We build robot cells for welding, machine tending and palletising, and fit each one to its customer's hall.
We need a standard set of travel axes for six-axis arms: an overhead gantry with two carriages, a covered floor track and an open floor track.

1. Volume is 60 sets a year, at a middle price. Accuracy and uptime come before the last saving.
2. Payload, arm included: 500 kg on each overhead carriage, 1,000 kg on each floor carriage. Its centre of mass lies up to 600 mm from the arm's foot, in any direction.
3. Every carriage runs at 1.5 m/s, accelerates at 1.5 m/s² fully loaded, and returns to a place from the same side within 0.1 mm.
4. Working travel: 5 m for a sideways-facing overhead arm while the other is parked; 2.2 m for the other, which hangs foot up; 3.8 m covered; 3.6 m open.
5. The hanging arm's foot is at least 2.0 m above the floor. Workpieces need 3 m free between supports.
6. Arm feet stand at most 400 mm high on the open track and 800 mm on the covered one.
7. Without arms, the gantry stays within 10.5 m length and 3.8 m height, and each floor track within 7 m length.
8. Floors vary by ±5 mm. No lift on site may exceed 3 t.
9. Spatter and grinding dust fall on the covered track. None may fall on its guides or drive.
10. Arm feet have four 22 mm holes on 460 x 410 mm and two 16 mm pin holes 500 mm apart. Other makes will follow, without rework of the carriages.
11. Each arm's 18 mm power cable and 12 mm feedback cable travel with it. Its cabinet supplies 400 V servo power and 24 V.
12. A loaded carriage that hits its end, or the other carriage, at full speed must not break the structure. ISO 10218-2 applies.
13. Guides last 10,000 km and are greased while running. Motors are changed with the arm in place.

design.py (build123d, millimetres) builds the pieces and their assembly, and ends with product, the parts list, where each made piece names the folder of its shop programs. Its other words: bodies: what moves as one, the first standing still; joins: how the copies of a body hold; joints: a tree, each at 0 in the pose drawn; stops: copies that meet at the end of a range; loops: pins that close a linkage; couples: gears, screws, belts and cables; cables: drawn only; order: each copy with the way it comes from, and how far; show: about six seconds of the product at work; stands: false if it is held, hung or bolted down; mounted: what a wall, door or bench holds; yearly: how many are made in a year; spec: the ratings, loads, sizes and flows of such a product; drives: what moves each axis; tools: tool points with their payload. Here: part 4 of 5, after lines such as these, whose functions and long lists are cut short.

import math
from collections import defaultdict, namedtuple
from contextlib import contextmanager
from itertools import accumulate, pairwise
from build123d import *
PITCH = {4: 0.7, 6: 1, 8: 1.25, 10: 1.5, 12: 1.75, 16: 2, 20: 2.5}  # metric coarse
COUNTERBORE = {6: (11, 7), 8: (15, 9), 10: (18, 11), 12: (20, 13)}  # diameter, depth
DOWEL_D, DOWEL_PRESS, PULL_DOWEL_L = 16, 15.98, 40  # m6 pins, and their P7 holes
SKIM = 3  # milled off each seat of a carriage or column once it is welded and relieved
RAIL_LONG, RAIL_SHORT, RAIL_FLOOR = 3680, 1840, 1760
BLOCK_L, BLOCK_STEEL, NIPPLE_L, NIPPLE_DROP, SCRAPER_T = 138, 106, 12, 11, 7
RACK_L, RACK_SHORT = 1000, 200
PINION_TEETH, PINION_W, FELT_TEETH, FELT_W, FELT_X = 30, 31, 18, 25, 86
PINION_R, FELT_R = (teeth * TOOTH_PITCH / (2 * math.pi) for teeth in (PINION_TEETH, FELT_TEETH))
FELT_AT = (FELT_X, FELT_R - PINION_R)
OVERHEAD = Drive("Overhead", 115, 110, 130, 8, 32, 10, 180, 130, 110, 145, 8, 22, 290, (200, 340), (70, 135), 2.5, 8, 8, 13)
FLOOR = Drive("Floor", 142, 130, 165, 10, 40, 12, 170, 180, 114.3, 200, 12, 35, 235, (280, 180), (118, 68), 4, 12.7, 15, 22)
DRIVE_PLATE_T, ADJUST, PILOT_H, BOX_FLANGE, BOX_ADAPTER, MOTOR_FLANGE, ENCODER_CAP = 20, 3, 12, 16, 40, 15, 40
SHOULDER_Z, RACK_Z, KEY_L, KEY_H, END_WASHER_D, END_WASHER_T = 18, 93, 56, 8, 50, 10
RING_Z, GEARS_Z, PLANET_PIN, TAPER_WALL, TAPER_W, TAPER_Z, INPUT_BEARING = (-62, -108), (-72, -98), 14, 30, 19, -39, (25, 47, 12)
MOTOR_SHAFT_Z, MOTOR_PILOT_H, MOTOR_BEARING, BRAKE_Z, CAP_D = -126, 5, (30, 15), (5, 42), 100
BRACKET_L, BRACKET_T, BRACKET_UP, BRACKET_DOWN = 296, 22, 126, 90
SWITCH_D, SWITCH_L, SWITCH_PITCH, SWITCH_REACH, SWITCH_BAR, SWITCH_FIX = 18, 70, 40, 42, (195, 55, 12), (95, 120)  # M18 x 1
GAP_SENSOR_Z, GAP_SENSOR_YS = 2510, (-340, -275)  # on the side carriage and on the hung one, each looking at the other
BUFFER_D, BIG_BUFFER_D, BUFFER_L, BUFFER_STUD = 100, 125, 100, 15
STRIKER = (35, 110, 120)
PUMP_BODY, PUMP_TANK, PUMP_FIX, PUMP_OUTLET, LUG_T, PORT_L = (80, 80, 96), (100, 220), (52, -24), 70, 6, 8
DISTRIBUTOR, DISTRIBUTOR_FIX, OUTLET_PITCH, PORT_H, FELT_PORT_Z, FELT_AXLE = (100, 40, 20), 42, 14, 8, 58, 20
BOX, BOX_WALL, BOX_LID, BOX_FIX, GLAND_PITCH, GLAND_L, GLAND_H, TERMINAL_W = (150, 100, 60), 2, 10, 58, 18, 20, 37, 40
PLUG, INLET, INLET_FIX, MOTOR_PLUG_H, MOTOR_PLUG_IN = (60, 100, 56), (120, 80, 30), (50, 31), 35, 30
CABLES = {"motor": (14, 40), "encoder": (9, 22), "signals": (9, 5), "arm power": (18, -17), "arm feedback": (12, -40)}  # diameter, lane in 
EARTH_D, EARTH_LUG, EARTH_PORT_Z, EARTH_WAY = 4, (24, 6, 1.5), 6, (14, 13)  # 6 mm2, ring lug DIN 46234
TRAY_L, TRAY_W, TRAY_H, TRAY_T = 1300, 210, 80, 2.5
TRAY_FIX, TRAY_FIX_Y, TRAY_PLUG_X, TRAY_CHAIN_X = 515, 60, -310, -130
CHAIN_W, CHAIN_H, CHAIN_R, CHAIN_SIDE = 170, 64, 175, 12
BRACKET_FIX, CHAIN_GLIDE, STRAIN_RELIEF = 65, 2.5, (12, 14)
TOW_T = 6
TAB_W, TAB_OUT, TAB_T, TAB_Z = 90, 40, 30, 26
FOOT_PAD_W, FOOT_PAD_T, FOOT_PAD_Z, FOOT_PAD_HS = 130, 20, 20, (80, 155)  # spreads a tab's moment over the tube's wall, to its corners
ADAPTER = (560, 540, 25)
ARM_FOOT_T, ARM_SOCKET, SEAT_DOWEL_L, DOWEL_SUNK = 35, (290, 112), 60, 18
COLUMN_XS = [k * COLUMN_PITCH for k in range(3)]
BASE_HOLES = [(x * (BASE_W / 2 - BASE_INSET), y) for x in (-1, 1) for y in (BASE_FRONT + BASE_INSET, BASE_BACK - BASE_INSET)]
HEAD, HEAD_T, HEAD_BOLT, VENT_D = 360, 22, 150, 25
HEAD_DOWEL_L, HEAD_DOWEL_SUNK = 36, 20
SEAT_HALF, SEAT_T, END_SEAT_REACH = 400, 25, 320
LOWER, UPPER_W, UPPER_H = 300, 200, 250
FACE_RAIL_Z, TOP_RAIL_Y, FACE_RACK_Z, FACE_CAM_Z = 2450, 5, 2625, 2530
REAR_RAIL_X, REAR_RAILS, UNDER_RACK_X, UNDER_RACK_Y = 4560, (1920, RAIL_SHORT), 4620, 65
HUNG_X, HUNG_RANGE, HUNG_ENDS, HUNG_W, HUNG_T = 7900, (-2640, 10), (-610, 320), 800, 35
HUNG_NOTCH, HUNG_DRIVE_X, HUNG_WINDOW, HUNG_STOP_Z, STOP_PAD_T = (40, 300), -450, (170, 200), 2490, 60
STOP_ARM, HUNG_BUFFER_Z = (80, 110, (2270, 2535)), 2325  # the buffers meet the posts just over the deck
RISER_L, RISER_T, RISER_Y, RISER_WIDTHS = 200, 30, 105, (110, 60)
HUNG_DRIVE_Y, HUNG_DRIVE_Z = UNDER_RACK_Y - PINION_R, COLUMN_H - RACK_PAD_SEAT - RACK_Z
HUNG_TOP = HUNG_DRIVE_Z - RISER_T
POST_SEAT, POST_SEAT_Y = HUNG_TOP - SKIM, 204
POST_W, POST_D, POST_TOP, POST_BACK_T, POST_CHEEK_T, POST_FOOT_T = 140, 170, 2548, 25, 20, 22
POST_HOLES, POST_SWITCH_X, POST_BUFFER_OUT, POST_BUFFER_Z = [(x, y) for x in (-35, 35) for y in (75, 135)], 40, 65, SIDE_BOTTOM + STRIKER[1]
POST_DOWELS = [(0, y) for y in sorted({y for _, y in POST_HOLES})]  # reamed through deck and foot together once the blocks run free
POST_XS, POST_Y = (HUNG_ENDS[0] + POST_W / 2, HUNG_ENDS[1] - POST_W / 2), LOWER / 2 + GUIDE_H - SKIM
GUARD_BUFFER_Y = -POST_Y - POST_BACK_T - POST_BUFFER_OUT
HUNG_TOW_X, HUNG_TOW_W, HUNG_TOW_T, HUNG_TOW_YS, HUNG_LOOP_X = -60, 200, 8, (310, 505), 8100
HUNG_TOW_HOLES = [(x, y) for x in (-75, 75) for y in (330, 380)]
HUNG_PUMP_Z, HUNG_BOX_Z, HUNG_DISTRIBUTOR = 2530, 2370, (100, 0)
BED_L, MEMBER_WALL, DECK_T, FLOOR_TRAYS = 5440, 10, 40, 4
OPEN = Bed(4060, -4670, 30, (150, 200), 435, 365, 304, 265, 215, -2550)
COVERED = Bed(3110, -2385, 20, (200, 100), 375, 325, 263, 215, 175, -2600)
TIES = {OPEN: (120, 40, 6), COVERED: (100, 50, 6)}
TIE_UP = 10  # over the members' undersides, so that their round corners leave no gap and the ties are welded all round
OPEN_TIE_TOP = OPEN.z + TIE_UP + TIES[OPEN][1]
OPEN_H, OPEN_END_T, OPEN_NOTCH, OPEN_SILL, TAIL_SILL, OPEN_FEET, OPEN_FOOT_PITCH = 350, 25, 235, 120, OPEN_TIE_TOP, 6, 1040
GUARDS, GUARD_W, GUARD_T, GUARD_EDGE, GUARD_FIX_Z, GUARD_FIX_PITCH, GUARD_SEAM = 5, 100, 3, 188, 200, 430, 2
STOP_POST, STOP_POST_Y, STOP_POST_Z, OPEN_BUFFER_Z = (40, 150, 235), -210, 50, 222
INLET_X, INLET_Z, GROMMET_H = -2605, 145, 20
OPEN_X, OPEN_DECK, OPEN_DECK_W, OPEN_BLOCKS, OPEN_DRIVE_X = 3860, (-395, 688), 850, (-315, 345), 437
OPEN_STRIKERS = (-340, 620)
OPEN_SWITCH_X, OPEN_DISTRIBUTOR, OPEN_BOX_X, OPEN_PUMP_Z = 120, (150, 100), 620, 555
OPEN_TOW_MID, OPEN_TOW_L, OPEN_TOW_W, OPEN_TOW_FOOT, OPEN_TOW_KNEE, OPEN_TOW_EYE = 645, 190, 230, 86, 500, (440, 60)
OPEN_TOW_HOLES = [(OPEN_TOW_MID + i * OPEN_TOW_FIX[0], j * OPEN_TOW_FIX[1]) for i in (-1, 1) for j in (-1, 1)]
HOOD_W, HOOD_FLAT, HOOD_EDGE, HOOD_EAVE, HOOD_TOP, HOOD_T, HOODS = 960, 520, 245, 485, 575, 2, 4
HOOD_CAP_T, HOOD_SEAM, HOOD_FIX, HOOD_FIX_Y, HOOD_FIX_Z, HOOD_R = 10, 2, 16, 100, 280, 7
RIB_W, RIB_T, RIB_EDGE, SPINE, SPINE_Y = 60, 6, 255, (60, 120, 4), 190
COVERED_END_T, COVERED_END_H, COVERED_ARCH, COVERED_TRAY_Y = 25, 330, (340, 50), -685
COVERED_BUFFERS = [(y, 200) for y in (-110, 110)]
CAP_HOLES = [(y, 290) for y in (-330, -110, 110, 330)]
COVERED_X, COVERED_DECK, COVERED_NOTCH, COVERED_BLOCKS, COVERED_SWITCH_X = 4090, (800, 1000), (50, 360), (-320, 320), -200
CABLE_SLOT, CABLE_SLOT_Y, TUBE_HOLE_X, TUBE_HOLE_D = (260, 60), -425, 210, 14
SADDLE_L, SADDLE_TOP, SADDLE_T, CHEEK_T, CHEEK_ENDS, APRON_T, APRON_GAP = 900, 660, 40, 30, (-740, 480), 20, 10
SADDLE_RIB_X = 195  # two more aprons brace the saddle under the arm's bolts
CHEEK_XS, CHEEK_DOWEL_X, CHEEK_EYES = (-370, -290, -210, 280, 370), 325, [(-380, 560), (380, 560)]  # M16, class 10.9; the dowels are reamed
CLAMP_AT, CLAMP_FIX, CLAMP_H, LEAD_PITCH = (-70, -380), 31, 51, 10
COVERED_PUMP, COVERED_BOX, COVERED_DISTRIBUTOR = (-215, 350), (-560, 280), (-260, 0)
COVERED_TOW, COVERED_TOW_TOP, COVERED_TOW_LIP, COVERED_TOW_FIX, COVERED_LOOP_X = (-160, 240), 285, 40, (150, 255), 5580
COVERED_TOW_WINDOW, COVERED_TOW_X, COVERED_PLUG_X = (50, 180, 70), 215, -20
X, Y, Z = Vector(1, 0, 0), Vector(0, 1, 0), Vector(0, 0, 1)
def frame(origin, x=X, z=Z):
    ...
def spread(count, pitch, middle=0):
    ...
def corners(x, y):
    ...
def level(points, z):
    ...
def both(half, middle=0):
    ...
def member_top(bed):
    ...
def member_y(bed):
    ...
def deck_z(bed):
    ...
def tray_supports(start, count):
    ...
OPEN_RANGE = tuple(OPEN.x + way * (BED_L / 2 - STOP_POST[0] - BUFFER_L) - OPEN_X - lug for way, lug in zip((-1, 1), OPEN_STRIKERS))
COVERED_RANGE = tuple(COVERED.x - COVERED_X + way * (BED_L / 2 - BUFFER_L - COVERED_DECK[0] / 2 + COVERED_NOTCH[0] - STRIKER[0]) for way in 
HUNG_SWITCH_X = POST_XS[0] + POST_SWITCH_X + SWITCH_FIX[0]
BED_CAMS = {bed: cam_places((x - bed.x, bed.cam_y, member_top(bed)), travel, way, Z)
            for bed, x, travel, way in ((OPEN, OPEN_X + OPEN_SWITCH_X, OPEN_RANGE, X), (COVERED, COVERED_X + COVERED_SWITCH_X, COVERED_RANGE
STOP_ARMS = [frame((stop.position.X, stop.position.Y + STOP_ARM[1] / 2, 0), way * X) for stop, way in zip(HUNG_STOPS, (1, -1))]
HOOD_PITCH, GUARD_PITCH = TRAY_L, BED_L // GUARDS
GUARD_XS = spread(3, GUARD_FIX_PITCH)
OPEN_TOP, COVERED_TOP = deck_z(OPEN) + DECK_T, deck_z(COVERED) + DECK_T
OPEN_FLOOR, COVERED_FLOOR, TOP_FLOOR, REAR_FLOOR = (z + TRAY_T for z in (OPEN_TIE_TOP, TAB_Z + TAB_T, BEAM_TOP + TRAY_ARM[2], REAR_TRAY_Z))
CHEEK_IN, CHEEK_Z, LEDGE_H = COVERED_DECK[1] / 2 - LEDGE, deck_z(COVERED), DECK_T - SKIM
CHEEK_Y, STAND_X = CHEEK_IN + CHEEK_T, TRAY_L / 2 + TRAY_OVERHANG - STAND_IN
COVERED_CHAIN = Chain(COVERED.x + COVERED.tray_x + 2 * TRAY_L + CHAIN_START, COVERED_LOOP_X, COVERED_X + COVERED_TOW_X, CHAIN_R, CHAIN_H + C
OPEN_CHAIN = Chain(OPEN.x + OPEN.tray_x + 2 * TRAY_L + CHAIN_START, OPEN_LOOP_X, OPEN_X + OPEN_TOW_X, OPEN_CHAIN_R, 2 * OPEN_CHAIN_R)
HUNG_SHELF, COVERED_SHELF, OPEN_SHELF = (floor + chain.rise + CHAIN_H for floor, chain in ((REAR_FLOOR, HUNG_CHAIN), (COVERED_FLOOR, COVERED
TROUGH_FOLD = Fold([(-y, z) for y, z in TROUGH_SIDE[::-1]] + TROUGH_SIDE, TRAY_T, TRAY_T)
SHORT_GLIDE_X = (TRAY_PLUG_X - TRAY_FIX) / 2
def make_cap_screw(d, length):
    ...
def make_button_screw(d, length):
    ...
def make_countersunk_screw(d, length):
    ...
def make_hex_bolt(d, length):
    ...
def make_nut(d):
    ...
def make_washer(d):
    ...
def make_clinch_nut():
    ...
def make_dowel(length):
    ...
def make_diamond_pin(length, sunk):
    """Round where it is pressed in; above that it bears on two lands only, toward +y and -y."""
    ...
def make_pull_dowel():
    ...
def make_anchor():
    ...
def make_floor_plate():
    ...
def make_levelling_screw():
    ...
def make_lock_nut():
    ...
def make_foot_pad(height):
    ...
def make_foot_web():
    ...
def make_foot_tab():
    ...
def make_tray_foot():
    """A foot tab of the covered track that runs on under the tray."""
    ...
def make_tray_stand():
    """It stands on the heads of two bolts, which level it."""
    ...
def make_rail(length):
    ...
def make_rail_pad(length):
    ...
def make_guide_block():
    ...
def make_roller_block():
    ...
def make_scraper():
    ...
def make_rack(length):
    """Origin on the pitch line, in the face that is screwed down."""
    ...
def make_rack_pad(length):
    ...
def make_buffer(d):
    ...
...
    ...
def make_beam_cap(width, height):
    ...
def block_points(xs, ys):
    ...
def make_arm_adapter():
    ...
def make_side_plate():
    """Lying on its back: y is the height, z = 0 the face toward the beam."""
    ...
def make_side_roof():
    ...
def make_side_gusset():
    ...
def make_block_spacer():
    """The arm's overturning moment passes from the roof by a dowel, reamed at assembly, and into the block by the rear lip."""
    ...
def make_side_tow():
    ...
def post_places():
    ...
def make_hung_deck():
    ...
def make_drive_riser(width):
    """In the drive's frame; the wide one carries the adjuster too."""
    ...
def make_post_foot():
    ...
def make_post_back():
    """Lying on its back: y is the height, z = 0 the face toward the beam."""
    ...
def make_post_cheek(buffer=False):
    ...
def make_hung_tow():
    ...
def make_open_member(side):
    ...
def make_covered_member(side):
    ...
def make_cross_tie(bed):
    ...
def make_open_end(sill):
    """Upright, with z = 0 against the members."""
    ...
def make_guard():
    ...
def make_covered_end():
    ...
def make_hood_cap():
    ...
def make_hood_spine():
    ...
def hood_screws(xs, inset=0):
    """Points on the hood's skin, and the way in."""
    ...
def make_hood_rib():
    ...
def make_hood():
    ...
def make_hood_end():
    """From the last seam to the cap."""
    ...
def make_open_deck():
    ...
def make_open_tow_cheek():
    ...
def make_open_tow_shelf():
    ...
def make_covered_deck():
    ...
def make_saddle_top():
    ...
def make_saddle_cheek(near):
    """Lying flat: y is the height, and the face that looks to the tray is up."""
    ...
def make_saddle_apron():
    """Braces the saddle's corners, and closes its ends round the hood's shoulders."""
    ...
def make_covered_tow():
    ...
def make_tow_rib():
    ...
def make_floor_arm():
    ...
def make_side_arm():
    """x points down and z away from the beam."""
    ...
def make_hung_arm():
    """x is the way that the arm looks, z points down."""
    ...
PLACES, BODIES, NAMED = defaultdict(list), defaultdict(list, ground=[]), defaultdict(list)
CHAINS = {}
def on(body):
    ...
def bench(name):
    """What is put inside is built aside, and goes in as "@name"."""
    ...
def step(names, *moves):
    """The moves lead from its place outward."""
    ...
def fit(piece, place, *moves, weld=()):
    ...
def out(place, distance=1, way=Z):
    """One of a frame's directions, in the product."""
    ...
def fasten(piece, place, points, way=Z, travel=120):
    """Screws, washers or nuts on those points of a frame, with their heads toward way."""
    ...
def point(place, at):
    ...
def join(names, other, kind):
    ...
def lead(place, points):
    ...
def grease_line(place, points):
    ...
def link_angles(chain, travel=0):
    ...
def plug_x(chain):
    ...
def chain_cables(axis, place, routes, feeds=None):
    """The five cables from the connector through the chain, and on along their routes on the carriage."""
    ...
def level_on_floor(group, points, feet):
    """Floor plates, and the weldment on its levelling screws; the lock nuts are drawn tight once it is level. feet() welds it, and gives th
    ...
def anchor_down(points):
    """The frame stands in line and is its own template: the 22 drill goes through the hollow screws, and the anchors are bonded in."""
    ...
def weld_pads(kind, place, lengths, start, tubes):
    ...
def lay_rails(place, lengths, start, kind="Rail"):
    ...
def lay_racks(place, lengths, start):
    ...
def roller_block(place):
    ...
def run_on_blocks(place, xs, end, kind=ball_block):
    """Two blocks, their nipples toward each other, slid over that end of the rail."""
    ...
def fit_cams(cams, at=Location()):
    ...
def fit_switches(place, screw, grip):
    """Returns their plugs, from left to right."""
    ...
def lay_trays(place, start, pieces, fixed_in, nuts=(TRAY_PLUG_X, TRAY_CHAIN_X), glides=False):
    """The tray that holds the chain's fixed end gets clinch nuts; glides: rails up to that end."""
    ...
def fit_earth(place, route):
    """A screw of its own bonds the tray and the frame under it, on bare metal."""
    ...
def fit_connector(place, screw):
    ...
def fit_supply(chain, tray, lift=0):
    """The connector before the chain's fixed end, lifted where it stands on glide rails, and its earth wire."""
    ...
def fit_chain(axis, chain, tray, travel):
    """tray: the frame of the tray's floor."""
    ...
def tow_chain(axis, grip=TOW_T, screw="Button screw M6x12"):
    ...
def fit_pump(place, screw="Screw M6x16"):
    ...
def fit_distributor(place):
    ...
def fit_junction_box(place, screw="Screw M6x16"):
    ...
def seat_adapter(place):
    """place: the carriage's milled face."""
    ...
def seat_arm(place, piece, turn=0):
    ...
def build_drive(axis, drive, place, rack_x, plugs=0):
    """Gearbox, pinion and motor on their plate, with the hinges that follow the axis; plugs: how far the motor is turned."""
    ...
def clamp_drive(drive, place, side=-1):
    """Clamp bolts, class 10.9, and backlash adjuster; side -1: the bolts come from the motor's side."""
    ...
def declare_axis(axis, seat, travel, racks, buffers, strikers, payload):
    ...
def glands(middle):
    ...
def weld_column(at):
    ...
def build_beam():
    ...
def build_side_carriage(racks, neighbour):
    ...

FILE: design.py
def build_hung_carriage(racks):
    at = Pos(HUNG_X, 0, 0)
    drive, deck_bottom = at * frame((HUNG_DRIVE_X, HUNG_DRIVE_Y, HUNG_DRIVE_Z), -X, Z), HUNG_TOP - HUNG_T
    seat, back, cheeks = at * frame((0, 0, deck_bottom + SKIM), X, -Z), HUNG_TOW_YS[1], []
    sensor = Vector(HUNG_ENDS[0] + POST_CHEEK_T, GAP_SENSOR_YS[1], GAP_SENSOR_Z)
    buffers = [fasten("Buffer", arm, [(0, 0, HUNG_BUFFER_Z)], X, 40)[0] for arm in STOP_ARMS]
    with on("hung carriage"):
        for k, place in enumerate(at * place for place in post_places()):
            with bench(f"post {k + 1}"):
                foot = fit("Post foot", place * Pos(0, 0, POST_SEAT))
                wall = fit("Post back", place * frame((0, 0, 0), -X, Y), Z * 50, weld=[foot])
                for x, way in ((-POST_W / 2, -X), (POST_W / 2 - POST_CHEEK_T, X)):
                    piece = "Buffer cheek" if k == 2 and x > 0 else "Post cheek"
                    cheeks.append(fit(piece, place * frame((x, POST_BACK_T, POST_SEAT + POST_FOOT_T), Y, X), out(place, 50, way), weld=[foot, wall]))
                if k == 0:
                    switches = fit_switches(at * frame((HUNG_SWITCH_X, POST_Y, FACE_CAM_Z), -X, -Y), "Screw M6x35", POST_BACK_T)
            step([f"@post {k + 1}"], out(place, 250, Y))
            fasten("Screw M10x40", place, [(x, POST_BACK_T, z) for x, z in block_points([0], [FACE_RAIL_Z])], Y, 200)
        guard_buffer = fasten("Buffer", at, [(HUNG_ENDS[0], GUARD_BUFFER_Y, POST_BUFFER_Z)], -X, 40)[0]  # meets that of the side carriage
        fasten("Gap sensor", at, [sensor], -X, -50)
        with bench("hung deck"):
            NAMED["seat"].append(deck := fit("Hung deck", at * Pos(0, 0, deck_bottom)))
            for piece, turn in (("Drive riser wide", 0), ("Drive riser narrow", 180)):
                fit(piece, drive * Rot(0, 0, turn), Z * 50, weld=[deck])
            build_drive("hung", OVERHEAD, drive, racks[-1][0], 180)
            step(["@hung drive"], X * -400)
            clamp_drive(OVERHEAD, drive, 1)
            fit_distributor(at * Pos(*HUNG_DISTRIBUTOR, HUNG_TOP))
        step(["@hung deck"], Y * -10, Z * -300)
        fasten("Screw M12x50", at, [point(place, (x, y, deck_bottom)) for place in post_places() for x, y in POST_HOLES], -Z, 70)
        join(fasten("Pull dowel", at, [point(place, (x, y, POST_SEAT + PULL_DOWEL_L / 2)) for place in post_places() for x, y in POST_DOWELS], -Z, 70), deck, "press")
        fit("Hung tow arm", at * Pos(HUNG_TOW_X, 0, 0), Y * 300)
        fasten("Screw M8x25", at * Pos(HUNG_TOW_X, 0, 0), level(HUNG_TOW_HOLES, POST_SEAT + HUNG_TOW_T), travel=40)
        tow_chain("hung", HUNG_TOW_T, "Button screw M6x16")
        fit_pump(at * frame((HUNG_TOW_X, back, HUNG_PUMP_Z), -X, Y), "Screw M6x12")
        fit_junction_box(at * frame((HUNG_TOW_X, back, HUNG_BOX_Z), X, Y), "Screw M6x12")
        seat_arm(seat, "Hung arm", 90)
        declare_axis("hung", seat, HUNG_RANGE, racks, buffers, [cheeks[0], cheeks[3]], 500)

        # wiring and grease lines
        power, feedback = (point(at.inverse() * drive * Rot(0, 0, 180), mouth) for mouth in motor_plugs(OVERHEAD))
        behind, wall, arm_z = back + 24, back + GLAND_H, deck_bottom + SKIM - ADAPTER[2] - ARM_SOCKET[1]
        terminal, gland_x, zs = HUNG_TOW_X - TERMINAL_W / 2, HUNG_TOW_X - BOX[0] / 2 - GLAND_L, glands(HUNG_BOX_Z)[::-1]
        down = lambda y, z, x, low: [(x, y, z), (x, behind, z), (x, behind, low)]
        to_motor = lambda x, plug, gap: lambda y, z: [*down(y, z, x, deck_bottom - gap), (plug.X, plug.Y + gap + 40, deck_bottom - gap), (plug.X, plug.Y + gap + 40, plug.Z), plug]
        to_arm = lambda x, far, end: lambda y, z: [(x, y, z), (x, far, z), (x, far, arm_z), (end, far, arm_z), (end, ARM_SOCKET[0], arm_z)]
        chain_cables("hung", at, {"motor": to_motor(-260, power, 25), "encoder": to_motor(-280, feedback, 45), "arm power": to_arm(-325, behind, -15), "arm feedback": to_arm(-350, behind + 20, 25),
                                            "signals": lambda y, z: [(-298, y, z), (-298, wall, z), (-298, wall, zs[4]), (terminal, wall, zs[4])]})
        for z, plug in zip(zs[1:], (plug - at.position for plug in switches[::-1])):
            lead(at, [(terminal, wall, z), (gland_x - 45, wall, z), (gland_x - 45, plug.Y + 40, z), (plug.X, plug.Y + 40, z), plug + Y * 40, plug])
        lead(at, [(terminal, wall, zs[0]), (gland_x - 25, wall, zs[0]), (gland_x - 25, wall, HUNG_PUMP_Z), (HUNG_TOW_X - PUMP_BODY[0] / 2 - PORT_L, wall, HUNG_PUMP_Z)])
        plug, across, beside, over, low = sensor + X * (SWITCH_L - SWITCH_REACH), HUNG_TOW_X + 120, POST_XS[0] + POST_W / 2 + 10, POST_TOP + 10, HUNG_TOP + GLAND_H
        lead(at, [(terminal + TERMINAL_W, wall, HUNG_BOX_Z), (across, wall, HUNG_BOX_Z), (across, wall, low), (across, plug.Y, low), (beside, plug.Y, low), (beside, plug.Y, over), (plug.X + 24, plug.Y, over), plug + X * 24, plug])
        (x0, y0), flat, reach = HUNG_DISTRIBUTOR, HUNG_TOP + PORT_H, DISTRIBUTOR[1] / 2 + PORT_L
        outlets, nipples, rail_y = spread(5, OUTLET_PITCH, x0), [x + way * (BLOCK_L / 2 + NIPPLE_L) for x, way in zip(POST_XS, (1, -1))], POST_Y - NIPPLE_DROP
        outlet = Vector(HUNG_TOW_X, back + PUMP_OUTLET, HUNG_PUMP_Z - PUMP_BODY[1] / 2 - PORT_L)
        grease_line(at, [outlet, outlet - Z * 20, (x0, outlet.Y, outlet.Z - 20), (x0, outlet.Y, flat), (x0, y0 + reach, flat)])
        rise = lambda x, side, end: [(x, side * rail_y, flat), (x, side * rail_y, FACE_RAIL_Z), (end, side * rail_y, FACE_RAIL_Z)]
        grease_line(at, [(outlets[0], y0 - reach, flat), (outlets[0], y0 - 55, flat), (0, y0 - 55, flat), *rise(0, 1, nipples[0])])
        grease_line(at, [(outlets[4], y0 - reach, flat), (outlets[4], y0 - 55, flat), (x0 + 80, y0 - 55, flat), (x0 + 80, y0 + 100, flat), *rise(outlets[4], 1, nipples[1])])
        for x, end in zip(outlets[2:4], nipples):
            grease_line(at, [(x, y0 - reach, flat), *rise(x, -1, end)])
        felt = point(at.inverse() * drive, (FELT_X, FELT_AT[1] + FELT_AXLE / 2, FELT_PORT_Z))
        grease_line(at, [(outlets[1], y0 - reach, flat), (outlets[1], y0 - 90, flat), (-200, y0 - 90, flat), (-300, y0 - 90, felt.Z), (felt.X, y0 - 90, felt.Z), felt])
    return guard_buffer


def build_gantry():
    for k, x in enumerate(COLUMN_XS, 1):
        level_on_floor(f"column {k}", [(x + dx, y) for dx, y in BASE_HOLES], lambda: weld_column(Pos(x, 0, 0)))
    face_racks, under_racks = build_beam()
    build_side_carriage(face_racks, build_hung_carriage(under_racks))


# ---------------------------------------------------------------- floor tracks
BED_PADS = [RAIL_SHORT, RAIL_FLOOR, RAIL_SHORT]


def bed_frames(bed):
    at = Pos(bed.x, bed.y, 0)
    return at, [at * frame((0, side * bed.gauge, member_top(bed)), -side * X) for side in (-1, 1)], at * frame((0, bed.rack_y, bed.rack_z), -X, Y)


def weld_bed(bed, name, racks):
    at, guides, rack = bed_frames(bed)
    members = [fit(f"{name} member {where}", at * Pos(0, side * member_y(bed), bed.z + bed.member[1] / 2), Z * 300) for side, where in ((-1, "near"), (1, "far"))]
    for x in tray_supports(bed.tray_x, FLOOR_TRAYS):
        fit(f"{name} cross tie", at * Pos(x, 0, bed.z + TIE_UP + TIES[bed][1] / 2), Z * 300, weld=members)
    for guide, member in zip(guides, members):
        weld_pads("Rail pad", guide, BED_PADS, -BED_L / 2, lambda *_: [member])
    weld_pads("Rack pad", rack, racks, -sum(racks) / 2, lambda *_: members[1:])
    return members


def foot_places(bed, xs):
    return [(side, Pos(bed.x, bed.y, 0) * frame((x, side * (bed.outer + FOOT_PAD_T + TAB_OUT), TAB_Z), -side * X)) for side in (-1, 1) for x in xs]


def weld_foot(tab, pad, place, member):
    pad = fit(pad, place * frame((0, TAB_OUT + FOOT_PAD_T, FOOT_PAD_Z - TAB_Z), X, -Y), out(place, -50, Y), weld=[member])
    fit(tab, place, out(place, -50, Y), weld=[pad])


def fit_guides(bed, carriage, blocks, racks):
    """The long rail first; the blocks are slid on where the short one will lie."""
    at, guides, rack = bed_frames(bed)
    for guide in guides:
        place = frame(guide.position)
        lay_rails(place, [RAIL_LONG], BED_L / 2 - RAIL_LONG, "Roller rail")
        with on(carriage):
            run_on_blocks(place, blocks, bed.x + BED_L / 2 - RAIL_LONG, roller_block)
        lay_rails(place, [RAIL_FLOOR], -BED_L / 2)
    fit_cams(BED_CAMS[bed], at)
    return lay_racks(rack, racks, -sum(racks) / 2)


def bed_drive(bed, at, x):
    return at * frame((x, bed.rack_y - RACK_Z, bed.rack_z + PINION_R), -X, Y)


def build_open_track():
    bed, at, tray = Pos(OPEN.x, OPEN.y, 0), Pos(OPEN_X, OPEN.y, 0), Pos(0, OPEN.y, OPEN_FLOOR)
    feet, rack_lengths = foot_places(OPEN, spread(OPEN_FEET, OPEN_FOOT_PITCH)), [RACK_SHORT] + [RACK_L] * 5 + [RACK_SHORT]
    posts = [bed * frame((way * BED_L / 2, STOP_POST_Y, 0), -way * X) for way in (-1, 1)]

    def weldment():
        members = weld_bed(OPEN, "Open", rack_lengths)
        for x in both((OPEN_FEET - 1) * OPEN_FOOT_PITCH / 2):
            for y, member in zip(both(member_y(OPEN)), members):
                fit("Foot web", bed * frame((x - FOOT_PAD_T / 2, y, OPEN.z + MEMBER_WALL), Y, X), X * math.copysign(200, x), weld=[member])
        for piece, way in (("Open head plate", -1), ("Open tail plate", 1)):
            end = fit(piece, bed * frame((way * BED_L / 2, 0, 0), way * Y, way * X), way * X * 50, weld=members)
            fit("Stop post", posts[way > 0], Z * 300, weld=[end, members[0]])
        for side, place in feet:
            weld_foot("Foot tab", "Tall foot pad" if abs(place.position.X - OPEN.x) < 2 * OPEN_FOOT_PITCH else "Foot pad", place, members[side > 0])
        return TAB_Z + TAB_T

    level_on_floor("open bed", anchors := [(place.position.X, place.position.Y) for _, place in feet], weldment)
    anchor_down(anchors)
    racks = fit_guides(OPEN, "open carriage", [OPEN_X + x for x in OPEN_BLOCKS], rack_lengths)
    for piece, way in (("Inlet connector", -1), ("Grommet plate", 1)):
        wall = bed * frame((INLET_X, way * OPEN.member[0] / 2 - member_y(OPEN), INLET_Z), X, way * Y)
        fit(piece, wall, way * Y * 5, Z * 250)
        fasten("Screw M6x16", wall, level(corners(*INLET_FIX), LUG_T), travel=40)
    buffers = [fasten("Orange buffer", post, [(STOP_POST[0], 0, OPEN_BUFFER_Z)], X, 40)[0] for post in posts]
    lay_trays(bed * Pos(0, 0, OPEN_TIE_TOP), OPEN.tray_x, ["Tray"] * (FLOOR_TRAYS - 1) + ["Tail tray"], 2, [TRAY_CHAIN_X])
    lug_x, height = tray_supports(OPEN.tray_x, FLOOR_TRAYS)[0], INLET_Z - EARTH_WAY[1] - OPEN_FLOOR
    reach = lug_x - INLET_X - EARTH_WAY[0]
    fit_earth(tray * frame((OPEN.x + lug_x, 0, 0), -X), [(reach / 3, 0, EARTH_LUG[1] / 2), (reach, 0, height), (reach, OPEN.outer, height)])
    drive, seat, under = bed_drive(OPEN, at, OPEN_DRIVE_X), at * Pos(0, 0, OPEN_TOP - SKIM), deck_z(OPEN)
    with on("open carriage"):
        with bench("open carriage"):
            NAMED["seat"].append(deck := fit("Open deck", at * Pos(0, 0, under)))
            fit("Drive bracket", drive * Pos(0, 0, DRIVE_PLATE_T), Z * 250, weld=[deck])
            strikers = [fit("Striker", at * Pos(x - way * STRIKER[0] / 2, STOP_POST_Y, under), Z * -50, weld=[deck]) for x, way in zip(OPEN_STRIKERS, (-1, 1))]
            switches = fit_switches(at * frame((OPEN_SWITCH_X, OPEN.cam_y, under), -X, -Z), "Screw M6x50", DECK_T)
            fit_distributor(at * frame((*OPEN_DISTRIBUTOR, under), Y, -Z))
        step(["@open carriage"], Z * 400)
        fasten("Screw M10x45", at, level(block_points(OPEN_BLOCKS, both(OPEN.gauge)), OPEN_TOP - COUNTERBORE[10][1]), travel=60)
        build_drive("open", FLOOR, drive, racks[-1][0])
        step(["@open drive"], Z * 400)
        clamp_drive(FLOOR, drive)
    fit_chain("open", OPEN_CHAIN, tray, OPEN_RANGE)
    for side in (-1, 1):
        for x in spread(GUARDS, GUARD_PITCH):
            place = bed * frame((x, side * OPEN.outer, 0), side * X)
            fit("Guard", place, side * Y * 150)
            fasten("Button screw M6x12", place, [(dx, GUARD_T, GUARD_FIX_Z) for dx in GUARD_XS], Y, 30)
    with on("open carriage"):
        with bench("open tow bracket"):
            shelf = fit("Open tow shelf", at * Pos(0, 0, OPEN_SHELF))
            for side in (-1, 1):
                fit("Open tow cheek", at * frame((OPEN_TOW_MID, 0, 0), side * X), side * Y * 50, weld=[shelf])
        step(["@open tow bracket"], Z * 350)
        fasten("Screw M8x25", at, level(OPEN_TOW_HOLES, OPEN_TOP + TOW_T), travel=40)
        tow_chain("open")
        fit_junction_box(at * Pos(OPEN_BOX_X, 0, OPEN_SHELF + TOW_T), "Screw M6x12")
        fit_pump(at * frame((OPEN_TOW_MID, OPEN_TOW_W / 2, OPEN_PUMP_Z), -X, Y), "Screw M6x12")
        seat_arm(seat, "Floor arm")
        declare_axis("open", seat, OPEN_RANGE, racks, buffers, strikers, 1000)

        # wiring and grease lines
        power, feedback = (point(at.inverse() * drive, mouth) for mouth in motor_plugs(FLOOR))
        wall, terminal, gland_x, ys = OPEN_SHELF + TOW_T + GLAND_H, OPEN_BOX_X - TERMINAL_W / 2, OPEN_BOX_X - BOX[0] / 2 - GLAND_L, glands(0)
        socket_z = OPEN_TOP - SKIM + ADAPTER[2] + ARM_SOCKET[1]
        to_motor = lambda plug, aside, low: lambda y, z: [(gland_x + 10, y, z), (plug.X - aside, y, low), (plug.X - aside, plug.Y + 110, low), (plug.X, plug.Y, low), plug]
        to_arm = lambda y, z: [(ARM_SOCKET[0] + 200, y, z), (ARM_SOCKET[0] + 50, y, socket_z), (ARM_SOCKET[0], y, socket_z)]
        feeds = {name: [(OPEN.x + INLET_X + lane, y, INLET_Z - OPEN_FLOOR) for y in (-OPEN.outer, -lane)] + [(OPEN.x + OPEN.tray_x + 100, -lane, INLET_Z - OPEN_FLOOR), (OPEN.x + OPEN.tray_x + 400, lane, CHAIN_H / 2)] for name, (_, lane) in CABLES.items()}
        chain_cables("open", at, {"motor": to_motor(power, 0, socket_z - 22), "encoder": to_motor(feedback, 30, socket_z - 37), "arm power": to_arm, "arm feedback": to_arm,
                                            "signals": lambda y, z: [(gland_x - 45, y, z), (gland_x - 45, ys[4], wall), (terminal, ys[4], wall)]}, feeds)
        for k, plug in enumerate(plug - at.position for plug in switches):
            turn, low = gland_x - 100 + 10 * k, OPEN_TOP + 60 - 8 * k
            lead(at, [(terminal, ys[k], wall), (turn, ys[k], wall), (turn, OPEN.cam_y, wall), (turn, OPEN.cam_y, low), (plug.X, plug.Y, low), plug])
        pump_y = OPEN_TOW_W / 2 + GLAND_H
        lead(at, [(terminal, ys[3], wall), (gland_x - 68, ys[3], wall), (gland_x - 68, pump_y, wall), (gland_x - 68, pump_y, OPEN_PUMP_Z), (OPEN_TOW_MID - PUMP_BODY[0] / 2 - PORT_L, pump_y, OPEN_PUMP_Z)])
        (x0, y0), flat, reach, high = OPEN_DISTRIBUTOR, under - PORT_H, DISTRIBUTOR[1] / 2 + PORT_L, OPEN_TOP + 35
        outlets, outlet_y = spread(5, OUTLET_PITCH, y0), OPEN_TOW_W / 2 + PUMP_OUTLET
        grease_line(at, [(OPEN_TOW_MID, outlet_y, OPEN_PUMP_Z - PUMP_BODY[1] / 2 - PORT_L), (OPEN_TOW_MID, outlet_y, high), (OPEN_TOW_MID - 60, y0 + 15, high), (330, y0, high), (330, y0, flat), (x0 + reach, y0, flat)])
        for y, turn, side, way in ((outlets[0], 90, -1, 1), (outlets[1], 70, -1, -1), (outlets[2], -50, 1, -1), (outlets[3], -30, 1, 1)):
            grease_line(at, [(x0 - reach, y, flat), (turn, y, flat), (turn, side * OPEN.gauge, flat), (OPEN_BLOCKS[way > 0] - way * (BLOCK_L / 2 + NIPPLE_L), side * OPEN.gauge, flat)])
        felt = point(at.inverse() * drive, (FELT_X, FELT_AT[1] + FELT_AXLE / 2, FELT_PORT_Z))
        grease_line(at, [(x0 - reach, outlets[4], flat), (90, outlets[4], flat), (90, felt.Y, flat), (felt.X, felt.Y, flat), felt])


def build_covered_track():
    bed, at, tray = Pos(COVERED.x, COVERED.y, 0), Pos(COVERED_X, COVERED.y, 0), Pos(0, COVERED.y + COVERED_TRAY_Y, COVERED_FLOOR)
    feet, rack_lengths = foot_places(COVERED, tray_supports(COVERED.tray_x, FLOOR_TRAYS)), [RACK_L] * 5
    ends = [bed * frame((way * BED_L / 2, 0, 0), way * Y, way * X) for way in (-1, 1)]

    def weldment():
        members = weld_bed(COVERED, "Covered", rack_lengths)
        for end in ends:
            fit("Covered end plate", end, out(end, 50), weld=members)
        for side, place in feet:
            weld_foot("Foot tab" if side > 0 else "Tray foot", "Foot pad", place, members[side > 0])
        return TAB_Z + TAB_T

    level_on_floor("covered bed", anchors := [(place.position.X, place.position.Y) for _, place in feet], weldment)
    anchor_down(anchors)
    racks = fit_guides(COVERED, "covered carriage", [COVERED_X + x for x in COVERED_BLOCKS], rack_lengths)
    buffers = [fasten("Buffer", end, level(COVERED_BUFFERS, 0), -Z, 40)[0] for end in ends]
    lay_trays(bed * Pos(0, COVERED_TRAY_Y, TAB_Z + TAB_T), COVERED.tray_x, ["Trough"] * (FLOOR_TRAYS - 1) + ["Long tray"], 2, glides=True)
    drive, seat, under = bed_drive(COVERED, at, 0), at * Pos(0, 0, SADDLE_TOP - SKIM), deck_z(COVERED)
    with on("covered carriage"):
        with bench("covered deck"):
            deck = fit("Covered deck", at * Pos(0, 0, under))
            fit("Drive bracket", drive * Pos(0, 0, DRIVE_PLATE_T), Z * 250, weld=[deck])
            inset = COVERED_DECK[0] / 2 - COVERED_NOTCH[0] + STRIKER[0] / 2
            strikers = [fit("Striker", at * Pos(way * inset, way * y, z + STRIKER[2] / 2), way * X * 80, weld=[deck]) for way in (-1, 1) for y, z in COVERED_BUFFERS]
            switches = fit_switches(at * frame((COVERED_SWITCH_X, COVERED.cam_y, under), X, -Z), "Screw M6x50", DECK_T)
            fit_distributor(at * Pos(*COVERED_DISTRIBUTOR, COVERED_TOP))
            fit("Cable clamp", clamp := at * Pos(*CLAMP_AT, COVERED_TOP), Z * 50)
            fasten("Screw M6x16", clamp, [(x, 0, LUG_T) for x in both(CLAMP_FIX)], travel=80)
        step(["@covered deck"], Z * 400)
        fasten("Screw M10x45", at, level(block_points(COVERED_BLOCKS, both(COVERED.gauge)), COVERED_TOP - COUNTERBORE[10][1]), travel=60)
        build_drive("covered", FLOOR, drive, racks[-1][0])
        step(["@covered drive"], Z * 400)
        clamp_drive(FLOOR, drive)
    seams = spread(HOODS + 1, HOOD_PITCH)
    with bench("hood frame"):
        spines = [fit("Hood spine", bed * Pos(0, y, HOOD_TOP - HOOD_T - RIB_T - SPINE[1] / 2), Z * 150) for y in both(SPINE_Y)]
        for end in ends:
            fit("Hood cap", end * Pos(0, 0, COVERED_END_T), out(end, 50), weld=spines)
        for x in seams:
            fit("Hood rib", bed * Pos(x, 0, 0), Z * 400, weld=spines)
    step(["@hood frame"], Z * 500)
    for end in ends:
        fasten("Screw M8x25", end, level(CAP_HOLES, COVERED_END_T + HOOD_CAP_T), travel=40)
    for x in spread(HOODS, HOOD_PITCH):
        fit("Hood", bed * Pos(x, 0, 0), Z * 400)
        for points, way in hood_screws(both(HOOD_PITCH / 2 - HOOD_FIX, x)):
            fasten("Button screw M6x8", bed, points, -way, 30)
    for x, way in ((seams[0], -X), (seams[-1], X)):
        fit("Hood end", place := bed * frame((x, 0, 0), way), Z * 400)
        for points, inward in hood_screws([HOOD_FIX]):
            fasten("Button screw M6x8", place, points, -inward, 30)
    fit_supply(COVERED_CHAIN, tray, TRAY_T)
    fit_chain("covered", COVERED_CHAIN, tray, COVERED_RANGE)
    with on("covered carriage"):
        cheek = at * frame((0, -CHEEK_IN, 0), X, -Y)
        with bench("saddle"):
            NAMED["seat"].append(top := fit("Saddle top", at * Pos(0, 0, SADDLE_TOP - SADDLE_T)))
            cheeks = [fit(piece, place, Z * -50, weld=[top]) for piece, place in (("Saddle cheek near", cheek), ("Saddle cheek far", at * frame((0, CHEEK_Y, 0), X, -Y)))]
            for x, way in ((x, way) for x in (SADDLE_RIB_X, SADDLE_L / 2 - APRON_T) for way in (-1, 1)):
                fit("Saddle apron", at * frame((way * x, 0, 0), way * Y, way * X), Z * -500, weld=[top, *cheeks])
        step(["@saddle"], Z * 500)
        for side in (-1, 1):
            fasten("Screw M16x50", at, [(x, side * CHEEK_Y, under + LEDGE_H / 2) for x in CHEEK_XS], side * Y, 60)
            join(fasten("Pull dowel", at, [(CHEEK_DOWEL_X, side * (COVERED_DECK[1] - PULL_DOWEL_L) / 2, under + LEDGE_H / 2)], side * Y, 50), cheeks[side > 0], "press")
        with bench("covered tow bracket"):
            tow = fit("Covered tow bracket", at)
            for y in both(CHAIN_W / 2 - TOW_T, COVERED_TRAY_Y + TOW_T / 2):
                fit("Tow rib", at * frame((COVERED_TOW[1], y, COVERED_SHELF + TOW_T), X, -Y), Z * 100, weld=[tow])
        step(["@covered tow bracket"], Z * 200)
        fasten("Screw M8x25", cheek, [(x, COVERED_TOW_FIX[1], CHEEK_T + TOW_T) for x in both(COVERED_TOW_FIX[0], sum(COVERED_TOW) / 2)], travel=40)
        tow_chain("covered")
        fit_connector(at * Pos(COVERED_PLUG_X, COVERED_TRAY_Y, COVERED_SHELF + TOW_T), "Button screw M6x12")
        fit_pump(cheek * Pos(*COVERED_PUMP, CHEEK_T))
        fit_junction_box(cheek * Pos(*COVERED_BOX, CHEEK_T) * Rot(0, 0, 180))
        seat_adapter(seat)  # ready for its arm
        declare_axis("covered", seat, COVERED_RANGE, racks, buffers, strikers[::2], 1000)

        # wiring and grease lines
        power, feedback = (point(at.inverse() * drive, mouth) for mouth in motor_plugs(FLOOR))
        wall, terminal, gland_x, zs = -CHEEK_Y - GLAND_H, COVERED_BOX[0] + TERMINAL_W / 2, COVERED_BOX[0] + BOX[0] / 2 + GLAND_L, glands(COVERED_BOX[1])[::-1]
        low, socket_z = CHEEK_Z - 22, COVERED_SHELF + TOW_T + CHAIN_H / 2
        to_motor = lambda x, plug, high: lambda y, z: [(COVERED_TOW_WINDOW[1] - 10, y, z), (x, y, low + 11), (x, CABLE_SLOT_Y + 10, low + 11), (x, CABLE_SLOT_Y + 10, high), (plug.X, plug.Y, high), plug]
        to_socket = lambda y, z: [(COVERED_TOW_WINDOW[1] - 20, y, z), (COVERED_TOW_WINDOW[0] + 20, y, socket_z), (COVERED_PLUG_X + PLUG[0] / 2 + PORT_L, y, socket_z)]
        feeds = {name: [(plug_x(COVERED_CHAIN) + PLUG[0] / 2 + PORT_L, lane, CHAIN_H / 2 + TRAY_T), (COVERED_CHAIN.fixed - BRACKET_FIX, lane, CHAIN_H / 2)] for name, (_, lane) in CABLES.items()}
        chain_cables("covered", at, {"motor": to_motor(30, power, 430), "encoder": to_motor(0, feedback, 380), "arm power": to_socket, "arm feedback": to_socket,
                                               "signals": lambda y, z: [(COVERED_TOW[0] - 50, y, z), (gland_x + 130, wall, zs[4]), (terminal, wall, zs[4])]}, feeds)
        for k, plug in enumerate(plug - at.position for plug in switches[::-1]):
            turn, inner, across, high = gland_x + 60 - LEAD_PITCH * k, CLAMP_AT[0] + LEAD_PITCH * (1 - k), CLAMP_AT[1] + 55 - LEAD_PITCH * k, COVERED_TOP + CLAMP_H
            lead(at, [(terminal, wall, zs[k]), (turn, wall, zs[k]), (turn, wall, low - 6 * k), (inner, wall, low - 6 * k), (inner, CABLE_SLOT_Y, low - 6 * k), (inner, CABLE_SLOT_Y, high),
                      (inner, across, high), (plug.X, across, high), (plug.X, plug.Y, high), plug])
        right = COVERED_PUMP[0] + PUMP_BODY[0] / 2 + PORT_L
        lead(at, [(terminal, wall, zs[3]), (right + 30, wall, zs[3]), (right + 30, wall, COVERED_PUMP[1]), (right, wall, COVERED_PUMP[1])])
        (x0, y0), flat, reach, outlet_y = COVERED_DISTRIBUTOR, COVERED_TOP + PORT_H, DISTRIBUTOR[1] / 2 + PORT_L, -CHEEK_Y - PUMP_OUTLET
        outlets, nipple, nipple_z = spread(5, OUTLET_PITCH, x0), COVERED_BLOCKS[1] - BLOCK_L / 2 - NIPPLE_L, under + SKIM - NIPPLE_DROP
        grease_line(at, [(COVERED_PUMP[0], outlet_y, COVERED_PUMP[1] - PUMP_BODY[1] / 2 - PORT_L), (COVERED_PUMP[0], outlet_y, low + 10), (-105, CABLE_SLOT_Y, low + 10), (-105, CABLE_SLOT_Y, flat + 16),
                         (x0 - 62, CABLE_SLOT_Y, flat + 16), (x0 - 62, y0 + 70, flat + 16), (x0, y0 + 70, flat), (x0, y0 + reach, flat)])
        dive = lambda way, side: [(way * TUBE_HOLE_X, side * COVERED.gauge, z) for z in (flat + 8, nipple_z)] + [(way * nipple, side * COVERED.gauge, nipple_z)]
        grease_line(at, [(outlets[0], y0 - reach, flat), (outlets[0], y0 - 200, flat), *dive(-1, -1)])
        grease_line(at, [(outlets[1], y0 - reach, flat), (outlets[1], y0 - 150, flat), (-BRACKET_L / 2 - 20, -COVERED.gauge - 25, flat), (TUBE_HOLE_X - 60, -COVERED.gauge - 25, flat), *dive(1, -1)])
        around = lambda k, y: [(outlets[k], y0 - reach, flat), (outlets[k], y0 - 100 + 10 * k, flat), (x0 + 120 - 10 * k, y0 - 100 + 10 * k, flat), (x0 + 120 - 10 * k, y0 + 150, flat), (x0 - 40 + 10 * k, y0 + 200, flat), (x0 - 40 + 10 * k, y, flat)]
        grease_line(at, [*around(2, COVERED.gauge + 40), (TUBE_HOLE_X - 60, COVERED.gauge + 40, flat), *dive(1, 1)])
        grease_line(at, [*around(3, COVERED.gauge), *dive(-1, 1)])
        felt = point(at.inverse() * drive, (FELT_X, FELT_AT[1] + FELT_AXLE / 2, FELT_PORT_Z))
        grease_line(at, [*around(4, 0)[:3], (x0 + 80, felt.Y, flat + 20), (felt.X, felt.Y, flat + 20), felt])


def working_cycle(stations, seconds, tick=0.1):
    steps, drawn = [], {axis: link_angles(chain) for axis, (chain, *_) in CHAINS.items()}
    for leg, span in enumerate(seconds):
        for k in range(1, (ticks := round(span / tick)) + 1):
            pose = {axis: round(xs[leg] + (xs[leg + 1] - xs[leg]) * (1 - math.cos(math.pi * k / ticks)) / 2) for axis, xs in stations.items()}
            for axis, (chain, _, first) in CHAINS.items():
                pose |= {f"{axis} link {n + 1}": round(angle - drawn[axis][n], 5) + 0 for n, angle in enumerate(link_angles(chain, pose[axis])) if n >= first}
            steps.append({"move": pose, "seconds": tick, "steady": True})
    return steps


def copies(piece, shape):
    return [Compound.cast(shape.wrapped.Moved(place.wrapped)) for place in PLACES[piece]]


build_gantry()
build_covered_track()
build_open_track()

if __name__ == "__main__":
    assembly = Compound(children=[
        *copies("Anchor", make_anchor()),  # Anchor
        *copies("Floor plate", make_floor_plate()),  # Floor plate
        *copies("Levelling screw", make_levelling_screw()),  # Levelling screw
        *copies("Lock nut", make_lock_nut()),  # Lock nut
        *copies("Foot pad", make_foot_pad(FOOT_PAD_HS[0])),  # Foot pad
        *copies("Tall foot pad", make_foot_pad(FOOT_PAD_HS[1])),  # Tall foot pad
        *copies("Foot web", make_foot_web()),  # Foot web
        *copies("Foot tab", make_foot_tab()),  # Foot tab
        *copies("Tray foot", make_tray_foot()),  # Tray foot
        *copies("Column base", make_column_base()),  # Column base
        *copies("Column shaft", make_column_shaft()),  # Column shaft
        *copies("Column head", make_column_head()),  # Column head
        *copies("Flare front", make_flare_front()),  # Flare front
        *copies("Flare back", make_flare_back()),  # Flare back
        *copies("Flare side", make_flare_side()),  # Flare side
        *copies("Beam end seat", make_beam_seat(-HEAD / 2, END_SEAT_REACH)),  # Beam end seat
        *copies("Beam seat", make_beam_seat(*both(SEAT_HALF))),  # Beam seat
        *copies("Lower tube left", make_lower_tube(0)),  # Lower tube left
        *copies("Upper tube left", make_upper_tube(0)),  # Upper tube left
        *copies("Lower tube right", make_lower_tube(1)),  # Lower tube right
        *copies("Upper tube right", make_upper_tube(1)),  # Upper tube right
        *copies("Diaphragm", make_diaphragm()),  # Diaphragm
        *copies("Lower cap", make_beam_cap(LOWER, LOWER)),  # Lower cap
        *copies("Upper cap", make_beam_cap(UPPER_W, UPPER_H)),  # Upper cap
        *copies("Rail pad 1840", make_rail_pad(RAIL_SHORT)),  # Rail pad 1840
        *copies("Rail pad 1760", make_rail_pad(RAIL_FLOOR)),  # Rail pad 1760

        *copies("Rail pad 1920", make_rail_pad(REAR_RAILS[0])),  # Rail pad 1920
        *copies("Rack pad 1000", make_rack_pad(RACK_L)),  # Rack pad 1000
        *copies("Rack pad 200", make_rack_pad(RACK_SHORT)),  # Rack pad 200
        *copies("Rail 3680", make_rail(RAIL_LONG)),  # Rail 3680
        *copies("Rail 1840", make_rail(RAIL_SHORT)),  # Rail 1840
        *copies("Rail 1760", make_rail(RAIL_FLOOR)),  # Rail 1760
        *copies("Rail 1920", make_rail(REAR_RAILS[0])),  # Rail 1920
        *copies("Roller rail 3680", make_rail(RAIL_LONG)),  # Roller rail 3680
        *copies("Rack 1000", make_rack(RACK_L)),  # Rack 1000
        *copies("Rack 200", make_rack(RACK_SHORT)),  # Rack 200
        *copies("Guide block", make_guide_block()),  # Guide block
        *copies("Roller block", make_roller_block()),  # Roller block
        *copies("Scraper", make_scraper()),  # Scraper
        *copies("Stop block", make_stop_block()),  # Stop block
        *copies("Stop pad", make_stop_pad()),  # Stop pad
        *copies("Stop arm", make_stop_arm()),  # Stop arm
        *copies("Stop post", make_stop_post()),  # Stop post
        *copies("Buffer", make_buffer(BUFFER_D)),  # Buffer
        *copies("Orange buffer", make_buffer(BIG_BUFFER_D)),  # Orange buffer
        *copies("Cam", make_cam()),  # Cam
        *copies("Mirrored cam", make_mirrored_cam()),  # Mirrored cam
        *copies("Switch bar", make_switch_bar()),  # Switch bar
        *copies("Switch", make_switch()),  # Switch
        *copies("Gap sensor", make_switch()),  # Gap sensor
        *copies("Tray", make_tray()),  # Tray
        *copies("Tail tray", make_tail_tray()),  # Tail tray
        *copies("Trough", make_tray(TROUGH_FOLD)),  # Trough
        *copies("Long tray", make_long_tray()),  # Long tray
        *copies("Tray stand", make_tray_stand()),  # Tray stand
        *copies("Glide rail", make_glide_rail()),  # Glide rail
        *copies("Short glide rail", make_glide_rail(SHORT_GLIDE_X)),  # Short glide rail
        *copies("Tray arm", make_tray_arm()),  # Tray arm
        *copies("Tray angle", make_tray_angle()),  # Tray angle
        *copies("Chain link", make_chain_link()),  # Chain link
        *copies("Chain fixed end", make_chain_bracket(-1)),  # Chain fixed end
        *copies("Chain moving end", make_chain_bracket(1)),  # Chain moving end
        *copies("Side plate", make_side_plate()),  # Side plate
        *copies("Side roof", make_side_roof()),  # Side roof
        *copies("Side gusset", make_side_gusset()),  # Side gusset
        *copies("Buffer seat", make_buffer_seat()),  # Buffer seat
        *copies("Block spacer", make_block_spacer()),  # Block spacer
        *copies("Side tow plate", make_side_tow()),  # Side tow plate
        *copies("Drive riser wide", make_drive_riser(RISER_WIDTHS[0])),  # Drive riser wide
        *copies("Drive riser narrow", make_drive_riser(RISER_WIDTHS[1])),  # Drive riser narrow
        *copies("Hung deck", make_hung_deck()),  # Hung deck
        *copies("Post foot", make_post_foot()),  # Post foot
        *copies("Post back", make_post_back()),  # Post back
        *copies("Post cheek", make_post_cheek()),  # Post cheek
        *copies("Buffer cheek", make_post_cheek(True)),  # Buffer cheek
        *copies("Hung tow arm", make_hung_tow()),  # Hung tow arm
        *copies("Open member near", make_open_member(-1)),  # Open member near
        *copies("Open member far", make_open_member(1)),  # Open member far
        *copies("Open cross tie", make_cross_tie(OPEN)),  # Open cross tie
        *copies("Covered member near", make_covered_member(-1)),  # Covered member near
        *copies("Covered member far", make_covered_member(1)),  # Covered member far
        *copies("Covered cross tie", make_cross_tie(COVERED)),  # Covered cross tie
        *copies("Open head plate", make_open_end(OPEN_SILL)),  # Open head plate
        *copies("Open tail plate", make_open_end(TAIL_SILL)),  # Open tail plate
        *copies("Guard", make_guard()),  # Guard
        *copies("Open deck", make_open_deck()),  # Open deck
        *copies("Striker", make_striker()),  # Striker
        *copies("Drive bracket", make_drive_bracket()),  # Drive bracket
        *copies("Open tow cheek", make_open_tow_cheek()),  # Open tow cheek
        *copies("Open tow shelf", make_open_tow_shelf()),  # Open tow shelf
        *copies("Covered end plate", make_covered_end()),  # Covered end plate
        *copies("Hood spine", make_hood_spine()),  # Hood spine
        *copies("Hood cap", make_hood_cap()),  # Hood cap
        *copies("Hood rib", make_hood_rib()),  # Hood rib
        *copies("Hood", make_hood()),  # Hood
        *copies("Hood end", make_hood_end()),  # Hood end
        *copies("Covered deck", make_covered_deck()),  # Covered deck
        *copies("Saddle top", make_saddle_top()),  # Saddle top
        *copies("Saddle cheek near", make_saddle_cheek(True)),  # Saddle cheek near
        *copies("Saddle cheek far", make_saddle_cheek(False)),  # Saddle cheek far
        *copies("Saddle apron", make_saddle_apron()),  # Saddle apron
        *copies("Covered tow bracket", make_covered_tow()),  # Covered tow bracket
        *copies("Tow rib", make_tow_rib()),  # Tow rib
        *copies("Overhead drive plate", make_drive_plate(OVERHEAD)),  # Overhead drive plate
        *copies("Overhead gearbox front", make_gearbox_front(OVERHEAD)),  # Overhead gearbox front
        *copies("Overhead ring gear", make_ring_gear(OVERHEAD)),  # Overhead ring gear
        *copies("Overhead gearbox adapter", make_gearbox_adapter(OVERHEAD)),  # Overhead gearbox adapter
        *copies("Overhead shaft seal", make_shaft_seal(OVERHEAD)),  # Overhead shaft seal
        *copies("Overhead planet carrier", make_planet_carrier(OVERHEAD)),  # Overhead planet carrier
        *copies("Overhead planet", make_planet(OVERHEAD)),  # Overhead planet
        *copies("Overhead sun shaft", make_sun_shaft(OVERHEAD)),  # Overhead sun shaft
        *copies("Overhead pinion spacer", make_pinion_spacer(OVERHEAD)),  # Overhead pinion spacer
        *copies("Overhead key", make_key(OVERHEAD)),  # Overhead key
        *copies("Overhead pinion", make_pinion(OVERHEAD)),  # Overhead pinion
        *copies("Overhead motor housing", make_motor_housing(OVERHEAD)),  # Overhead motor housing
        *copies("Overhead stator", make_stator(OVERHEAD)),  # Overhead stator
        *copies("Overhead rotor", make_rotor(OVERHEAD)),  # Overhead rotor
        *copies("Overhead brake", make_brake(OVERHEAD)),  # Overhead brake
        *copies("Overhead output bearing", make_bearing(journal(OVERHEAD), journal(OVERHEAD) + TAPER_WALL, TAPER_W, 1.5)),  # Overhead output bearing
        *copies("Overhead input bearing", make_bearing(*INPUT_BEARING)),  # Overhead input bearing
        *copies("Overhead motor bearing", make_bearing(OVERHEAD.motor_shaft, OVERHEAD.motor_shaft + MOTOR_BEARING[0], MOTOR_BEARING[1])),  # Overhead motor bearing
        *copies("Overhead encoder", make_encoder()),  # Overhead encoder
        *copies("Floor drive plate", make_drive_plate(FLOOR)),  # Floor drive plate
        *copies("Floor gearbox front", make_gearbox_front(FLOOR)),  # Floor gearbox front
        *copies("Floor ring gear", make_ring_gear(FLOOR)),  # Floor ring gear
        *copies("Floor gearbox adapter", make_gearbox_adapter(FLOOR)),  # Floor gearbox adapter
        *copies("Floor shaft seal", make_shaft_seal(FLOOR)),  # Floor shaft seal
        *copies("Floor planet carrier", make_planet_carrier(FLOOR)),  # Floor planet carrier
        *copies("Floor planet", make_planet(FLOOR)),  # Floor planet
        *copies("Floor sun shaft", make_sun_shaft(FLOOR)),  # Floor sun shaft
        *copies("Floor pinion spacer", make_pinion_spacer(FLOOR)),  # Floor pinion spacer
        *copies("Floor key", make_key(FLOOR)),  # Floor key
        *copies("Floor pinion", make_pinion(FLOOR)),  # Floor pinion
        *copies("Floor motor housing", make_motor_housing(FLOOR)),  # Floor motor housing
        *copies("Floor stator", make_stator(FLOOR)),  # Floor stator
        *copies("Floor rotor", make_rotor(FLOOR)),  # Floor rotor
        *copies("Floor brake", make_brake(FLOOR)),  # Floor brake
        *copies("Floor output bearing", make_bearing(journal(FLOOR), journal(FLOOR) + TAPER_WALL, TAPER_W, 1.5)),  # Floor output bearing
        *copies("Floor input bearing", make_bearing(*INPUT_BEARING)),  # Floor input bearing
        *copies("Floor motor bearing", make_bearing(FLOOR.motor_shaft, FLOOR.motor_shaft + MOTOR_BEARING[0], MOTOR_BEARING[1])),  # Floor motor bearing
        *copies("Floor encoder", make_encoder()),  # Floor encoder
        *copies("End washer", make_end_washer()),  # End washer
        *copies("Felt pinion axle", make_felt_axle()),  # Felt pinion axle
        *copies("Felt pinion", make_felt_pinion()),  # Felt pinion
        *copies("Adjuster", make_adjuster()),  # Adjuster
        *copies("Grease pump", make_pump()),  # Grease pump
        *copies("Distributor", make_distributor()),  # Distributor
        *copies("Junction box", make_junction_box()),  # Junction box
        *copies("Junction box lid", make_junction_lid()),  # Junction box lid
        *copies("Terminal strip", make_terminals()),  # Terminal strip
        *copies("Connector", make_connector()),  # Connector
        *copies("Inlet connector", make_inlet()),  # Inlet connector
        *copies("Grommet plate", make_grommet_plate()),  # Grommet plate
        *copies("Cable clamp", make_cable_clamp()),  # Cable clamp
        *copies("Earth lug", make_earth_lug()),  # Earth lug
        *copies("Pull dowel", make_pull_dowel()),  # Pull dowel
        *copies("Arm adapter", make_arm_adapter()),  # Arm adapter
        *copies("Floor arm", make_floor_arm()),  # Floor arm
        *copies("Side arm", make_side_arm()),  # Side arm
        *copies("Hung arm", make_hung_arm()),  # Hung arm
        *copies("Bolt M8x40", make_hex_bolt(8, 40)),  # Bolt M8x40
        *copies("Bolt M12x40", make_hex_bolt(12, 40)),  # Bolt M12x40
        *copies("Button screw M6x8", make_button_screw(6, 8)),  # Button screw M6x8
        *copies("Button screw M6x12", make_button_screw(6, 12)),  # Button screw M6x12
        *copies("Button screw M6x16", make_button_screw(6, 16)),  # Button screw M6x16
        *copies("Clinch nut M6", make_clinch_nut()),  # Clinch nut M6
        *copies("Countersunk screw M12x35", make_countersunk_screw(12, 35)),  # Countersunk screw M12x35
        *copies("Dowel 16x36", make_dowel(HEAD_DOWEL_L)),  # Dowel 16x36
        *copies("Dowel 16x60", make_dowel(SEAT_DOWEL_L)),  # Dowel 16x60
        *copies("Diamond pin 16x36", make_diamond_pin(HEAD_DOWEL_L, HEAD_DOWEL_SUNK)),  # Diamond pin 16x36
        *copies("Diamond pin 16x60", make_diamond_pin(SEAT_DOWEL_L, DOWEL_SUNK)),  # Diamond pin 16x60
        *copies("Nut M8", make_nut(8)),  # Nut M8
        *copies("Nut M20", make_nut(20)),  # Nut M20
        *copies("Screw M4x10", make_cap_screw(4, 10)),  # Screw M4x10
        *copies("Screw M4x16", make_cap_screw(4, 16)),  # Screw M4x16
        *copies("Screw M6x12", make_cap_screw(6, 12)),  # Screw M6x12
        *copies("Screw M6x16", make_cap_screw(6, 16)),  # Screw M6x16
        *copies("Screw M6x25", make_cap_screw(6, 25)),  # Screw M6x25
        *copies("Screw M6x30", make_cap_screw(6, 30)),  # Screw M6x30
        *copies("Screw M6x35", make_cap_screw(6, 35)),  # Screw M6x35
        *copies("Screw M6x45", make_cap_screw(6, 45)),  # Screw M6x45
        *copies("Screw M6x50", make_cap_screw(6, 50)),  # Screw M6x50
        *copies("Screw M8x25", make_cap_screw(8, 25)),  # Screw M8x25
        *copies("Screw M8x30", make_cap_screw(8, 30)),  # Screw M8x30
        *copies("Screw M8x35", make_cap_screw(8, 35)),  # Screw M8x35
        *copies("Screw M10x25", make_cap_screw(10, 25)),  # Screw M10x25
        *copies("Screw M10x35", make_cap_screw(10, 35)),  # Screw M10x35
        *copies("Screw M10x40", make_cap_screw(10, 40)),  # Screw M10x40
        *copies("Screw M10x45", make_cap_screw(10, 45)),  # Screw M10x45
        *copies("Screw M10x90", make_cap_screw(10, 90)),  # Screw M10x90
        *copies("Screw M12x30", make_cap_screw(12, 30)),  # Screw M12x30
        *copies("Screw M12x35", make_cap_screw(12, 35)),  # Screw M12x35
        *copies("Screw M12x40", make_cap_screw(12, 40)),  # Screw M12x40
        *copies("Screw M12x50", make_cap_screw(12, 50)),  # Screw M12x50
        *copies("Screw M16x50", make_cap_screw(16, 50)),  # Screw M16x50
        *copies("Screw M20x45", make_cap_screw(20, 45)),  # Screw M20x45
        *copies("Screw M20x55", make_cap_screw(20, 55)),  # Screw M20x55
        *copies("Washer M12", make_washer(12)),  # Washer M12
        *copies("Washer M20", make_washer(20)),  # Washer M20
    ])


# ================================================================ the product
S235, S355, SHEET, C45 = "mild steel S235", "structural steel S355", "steel DC01", "steel C45"
GREY, DARK, ORANGE, BLACKENED, ZINC = "#c6c7cb paint", "#2b2c2f paint", "#dd4a1c paint", "blackened steel", "zinc steel"
STANDARDS = {"Screw": "ISO4762", "Button screw": "ISO7380", "Countersunk screw": "ISO10642", "Bolt": "ISO4017", "Nut": "ISO4032", "Washer": "ISO7089", "Clinch nut": "CLINCH", "Dowel": "ISO2338"}


def made(material, finish, *names, **more):
    return {name: {"folder": name.lower().replace(" ", "_"), "material": material, "finish": finish, **more} for name in names}


def bought(name, finish, grams, material="steel", **more):
    return {"bought": name, "finish": finish, "material": material, "grams": round(grams), **more}


def threads(points, d, length, way=-Z, male=False, pitch=None):
    return [{"male": male, "d": d, "pitch": pitch or PITCH[d], "from": list(Vector(p)), "to": list(Vector(p) + way * length)} for p in points]
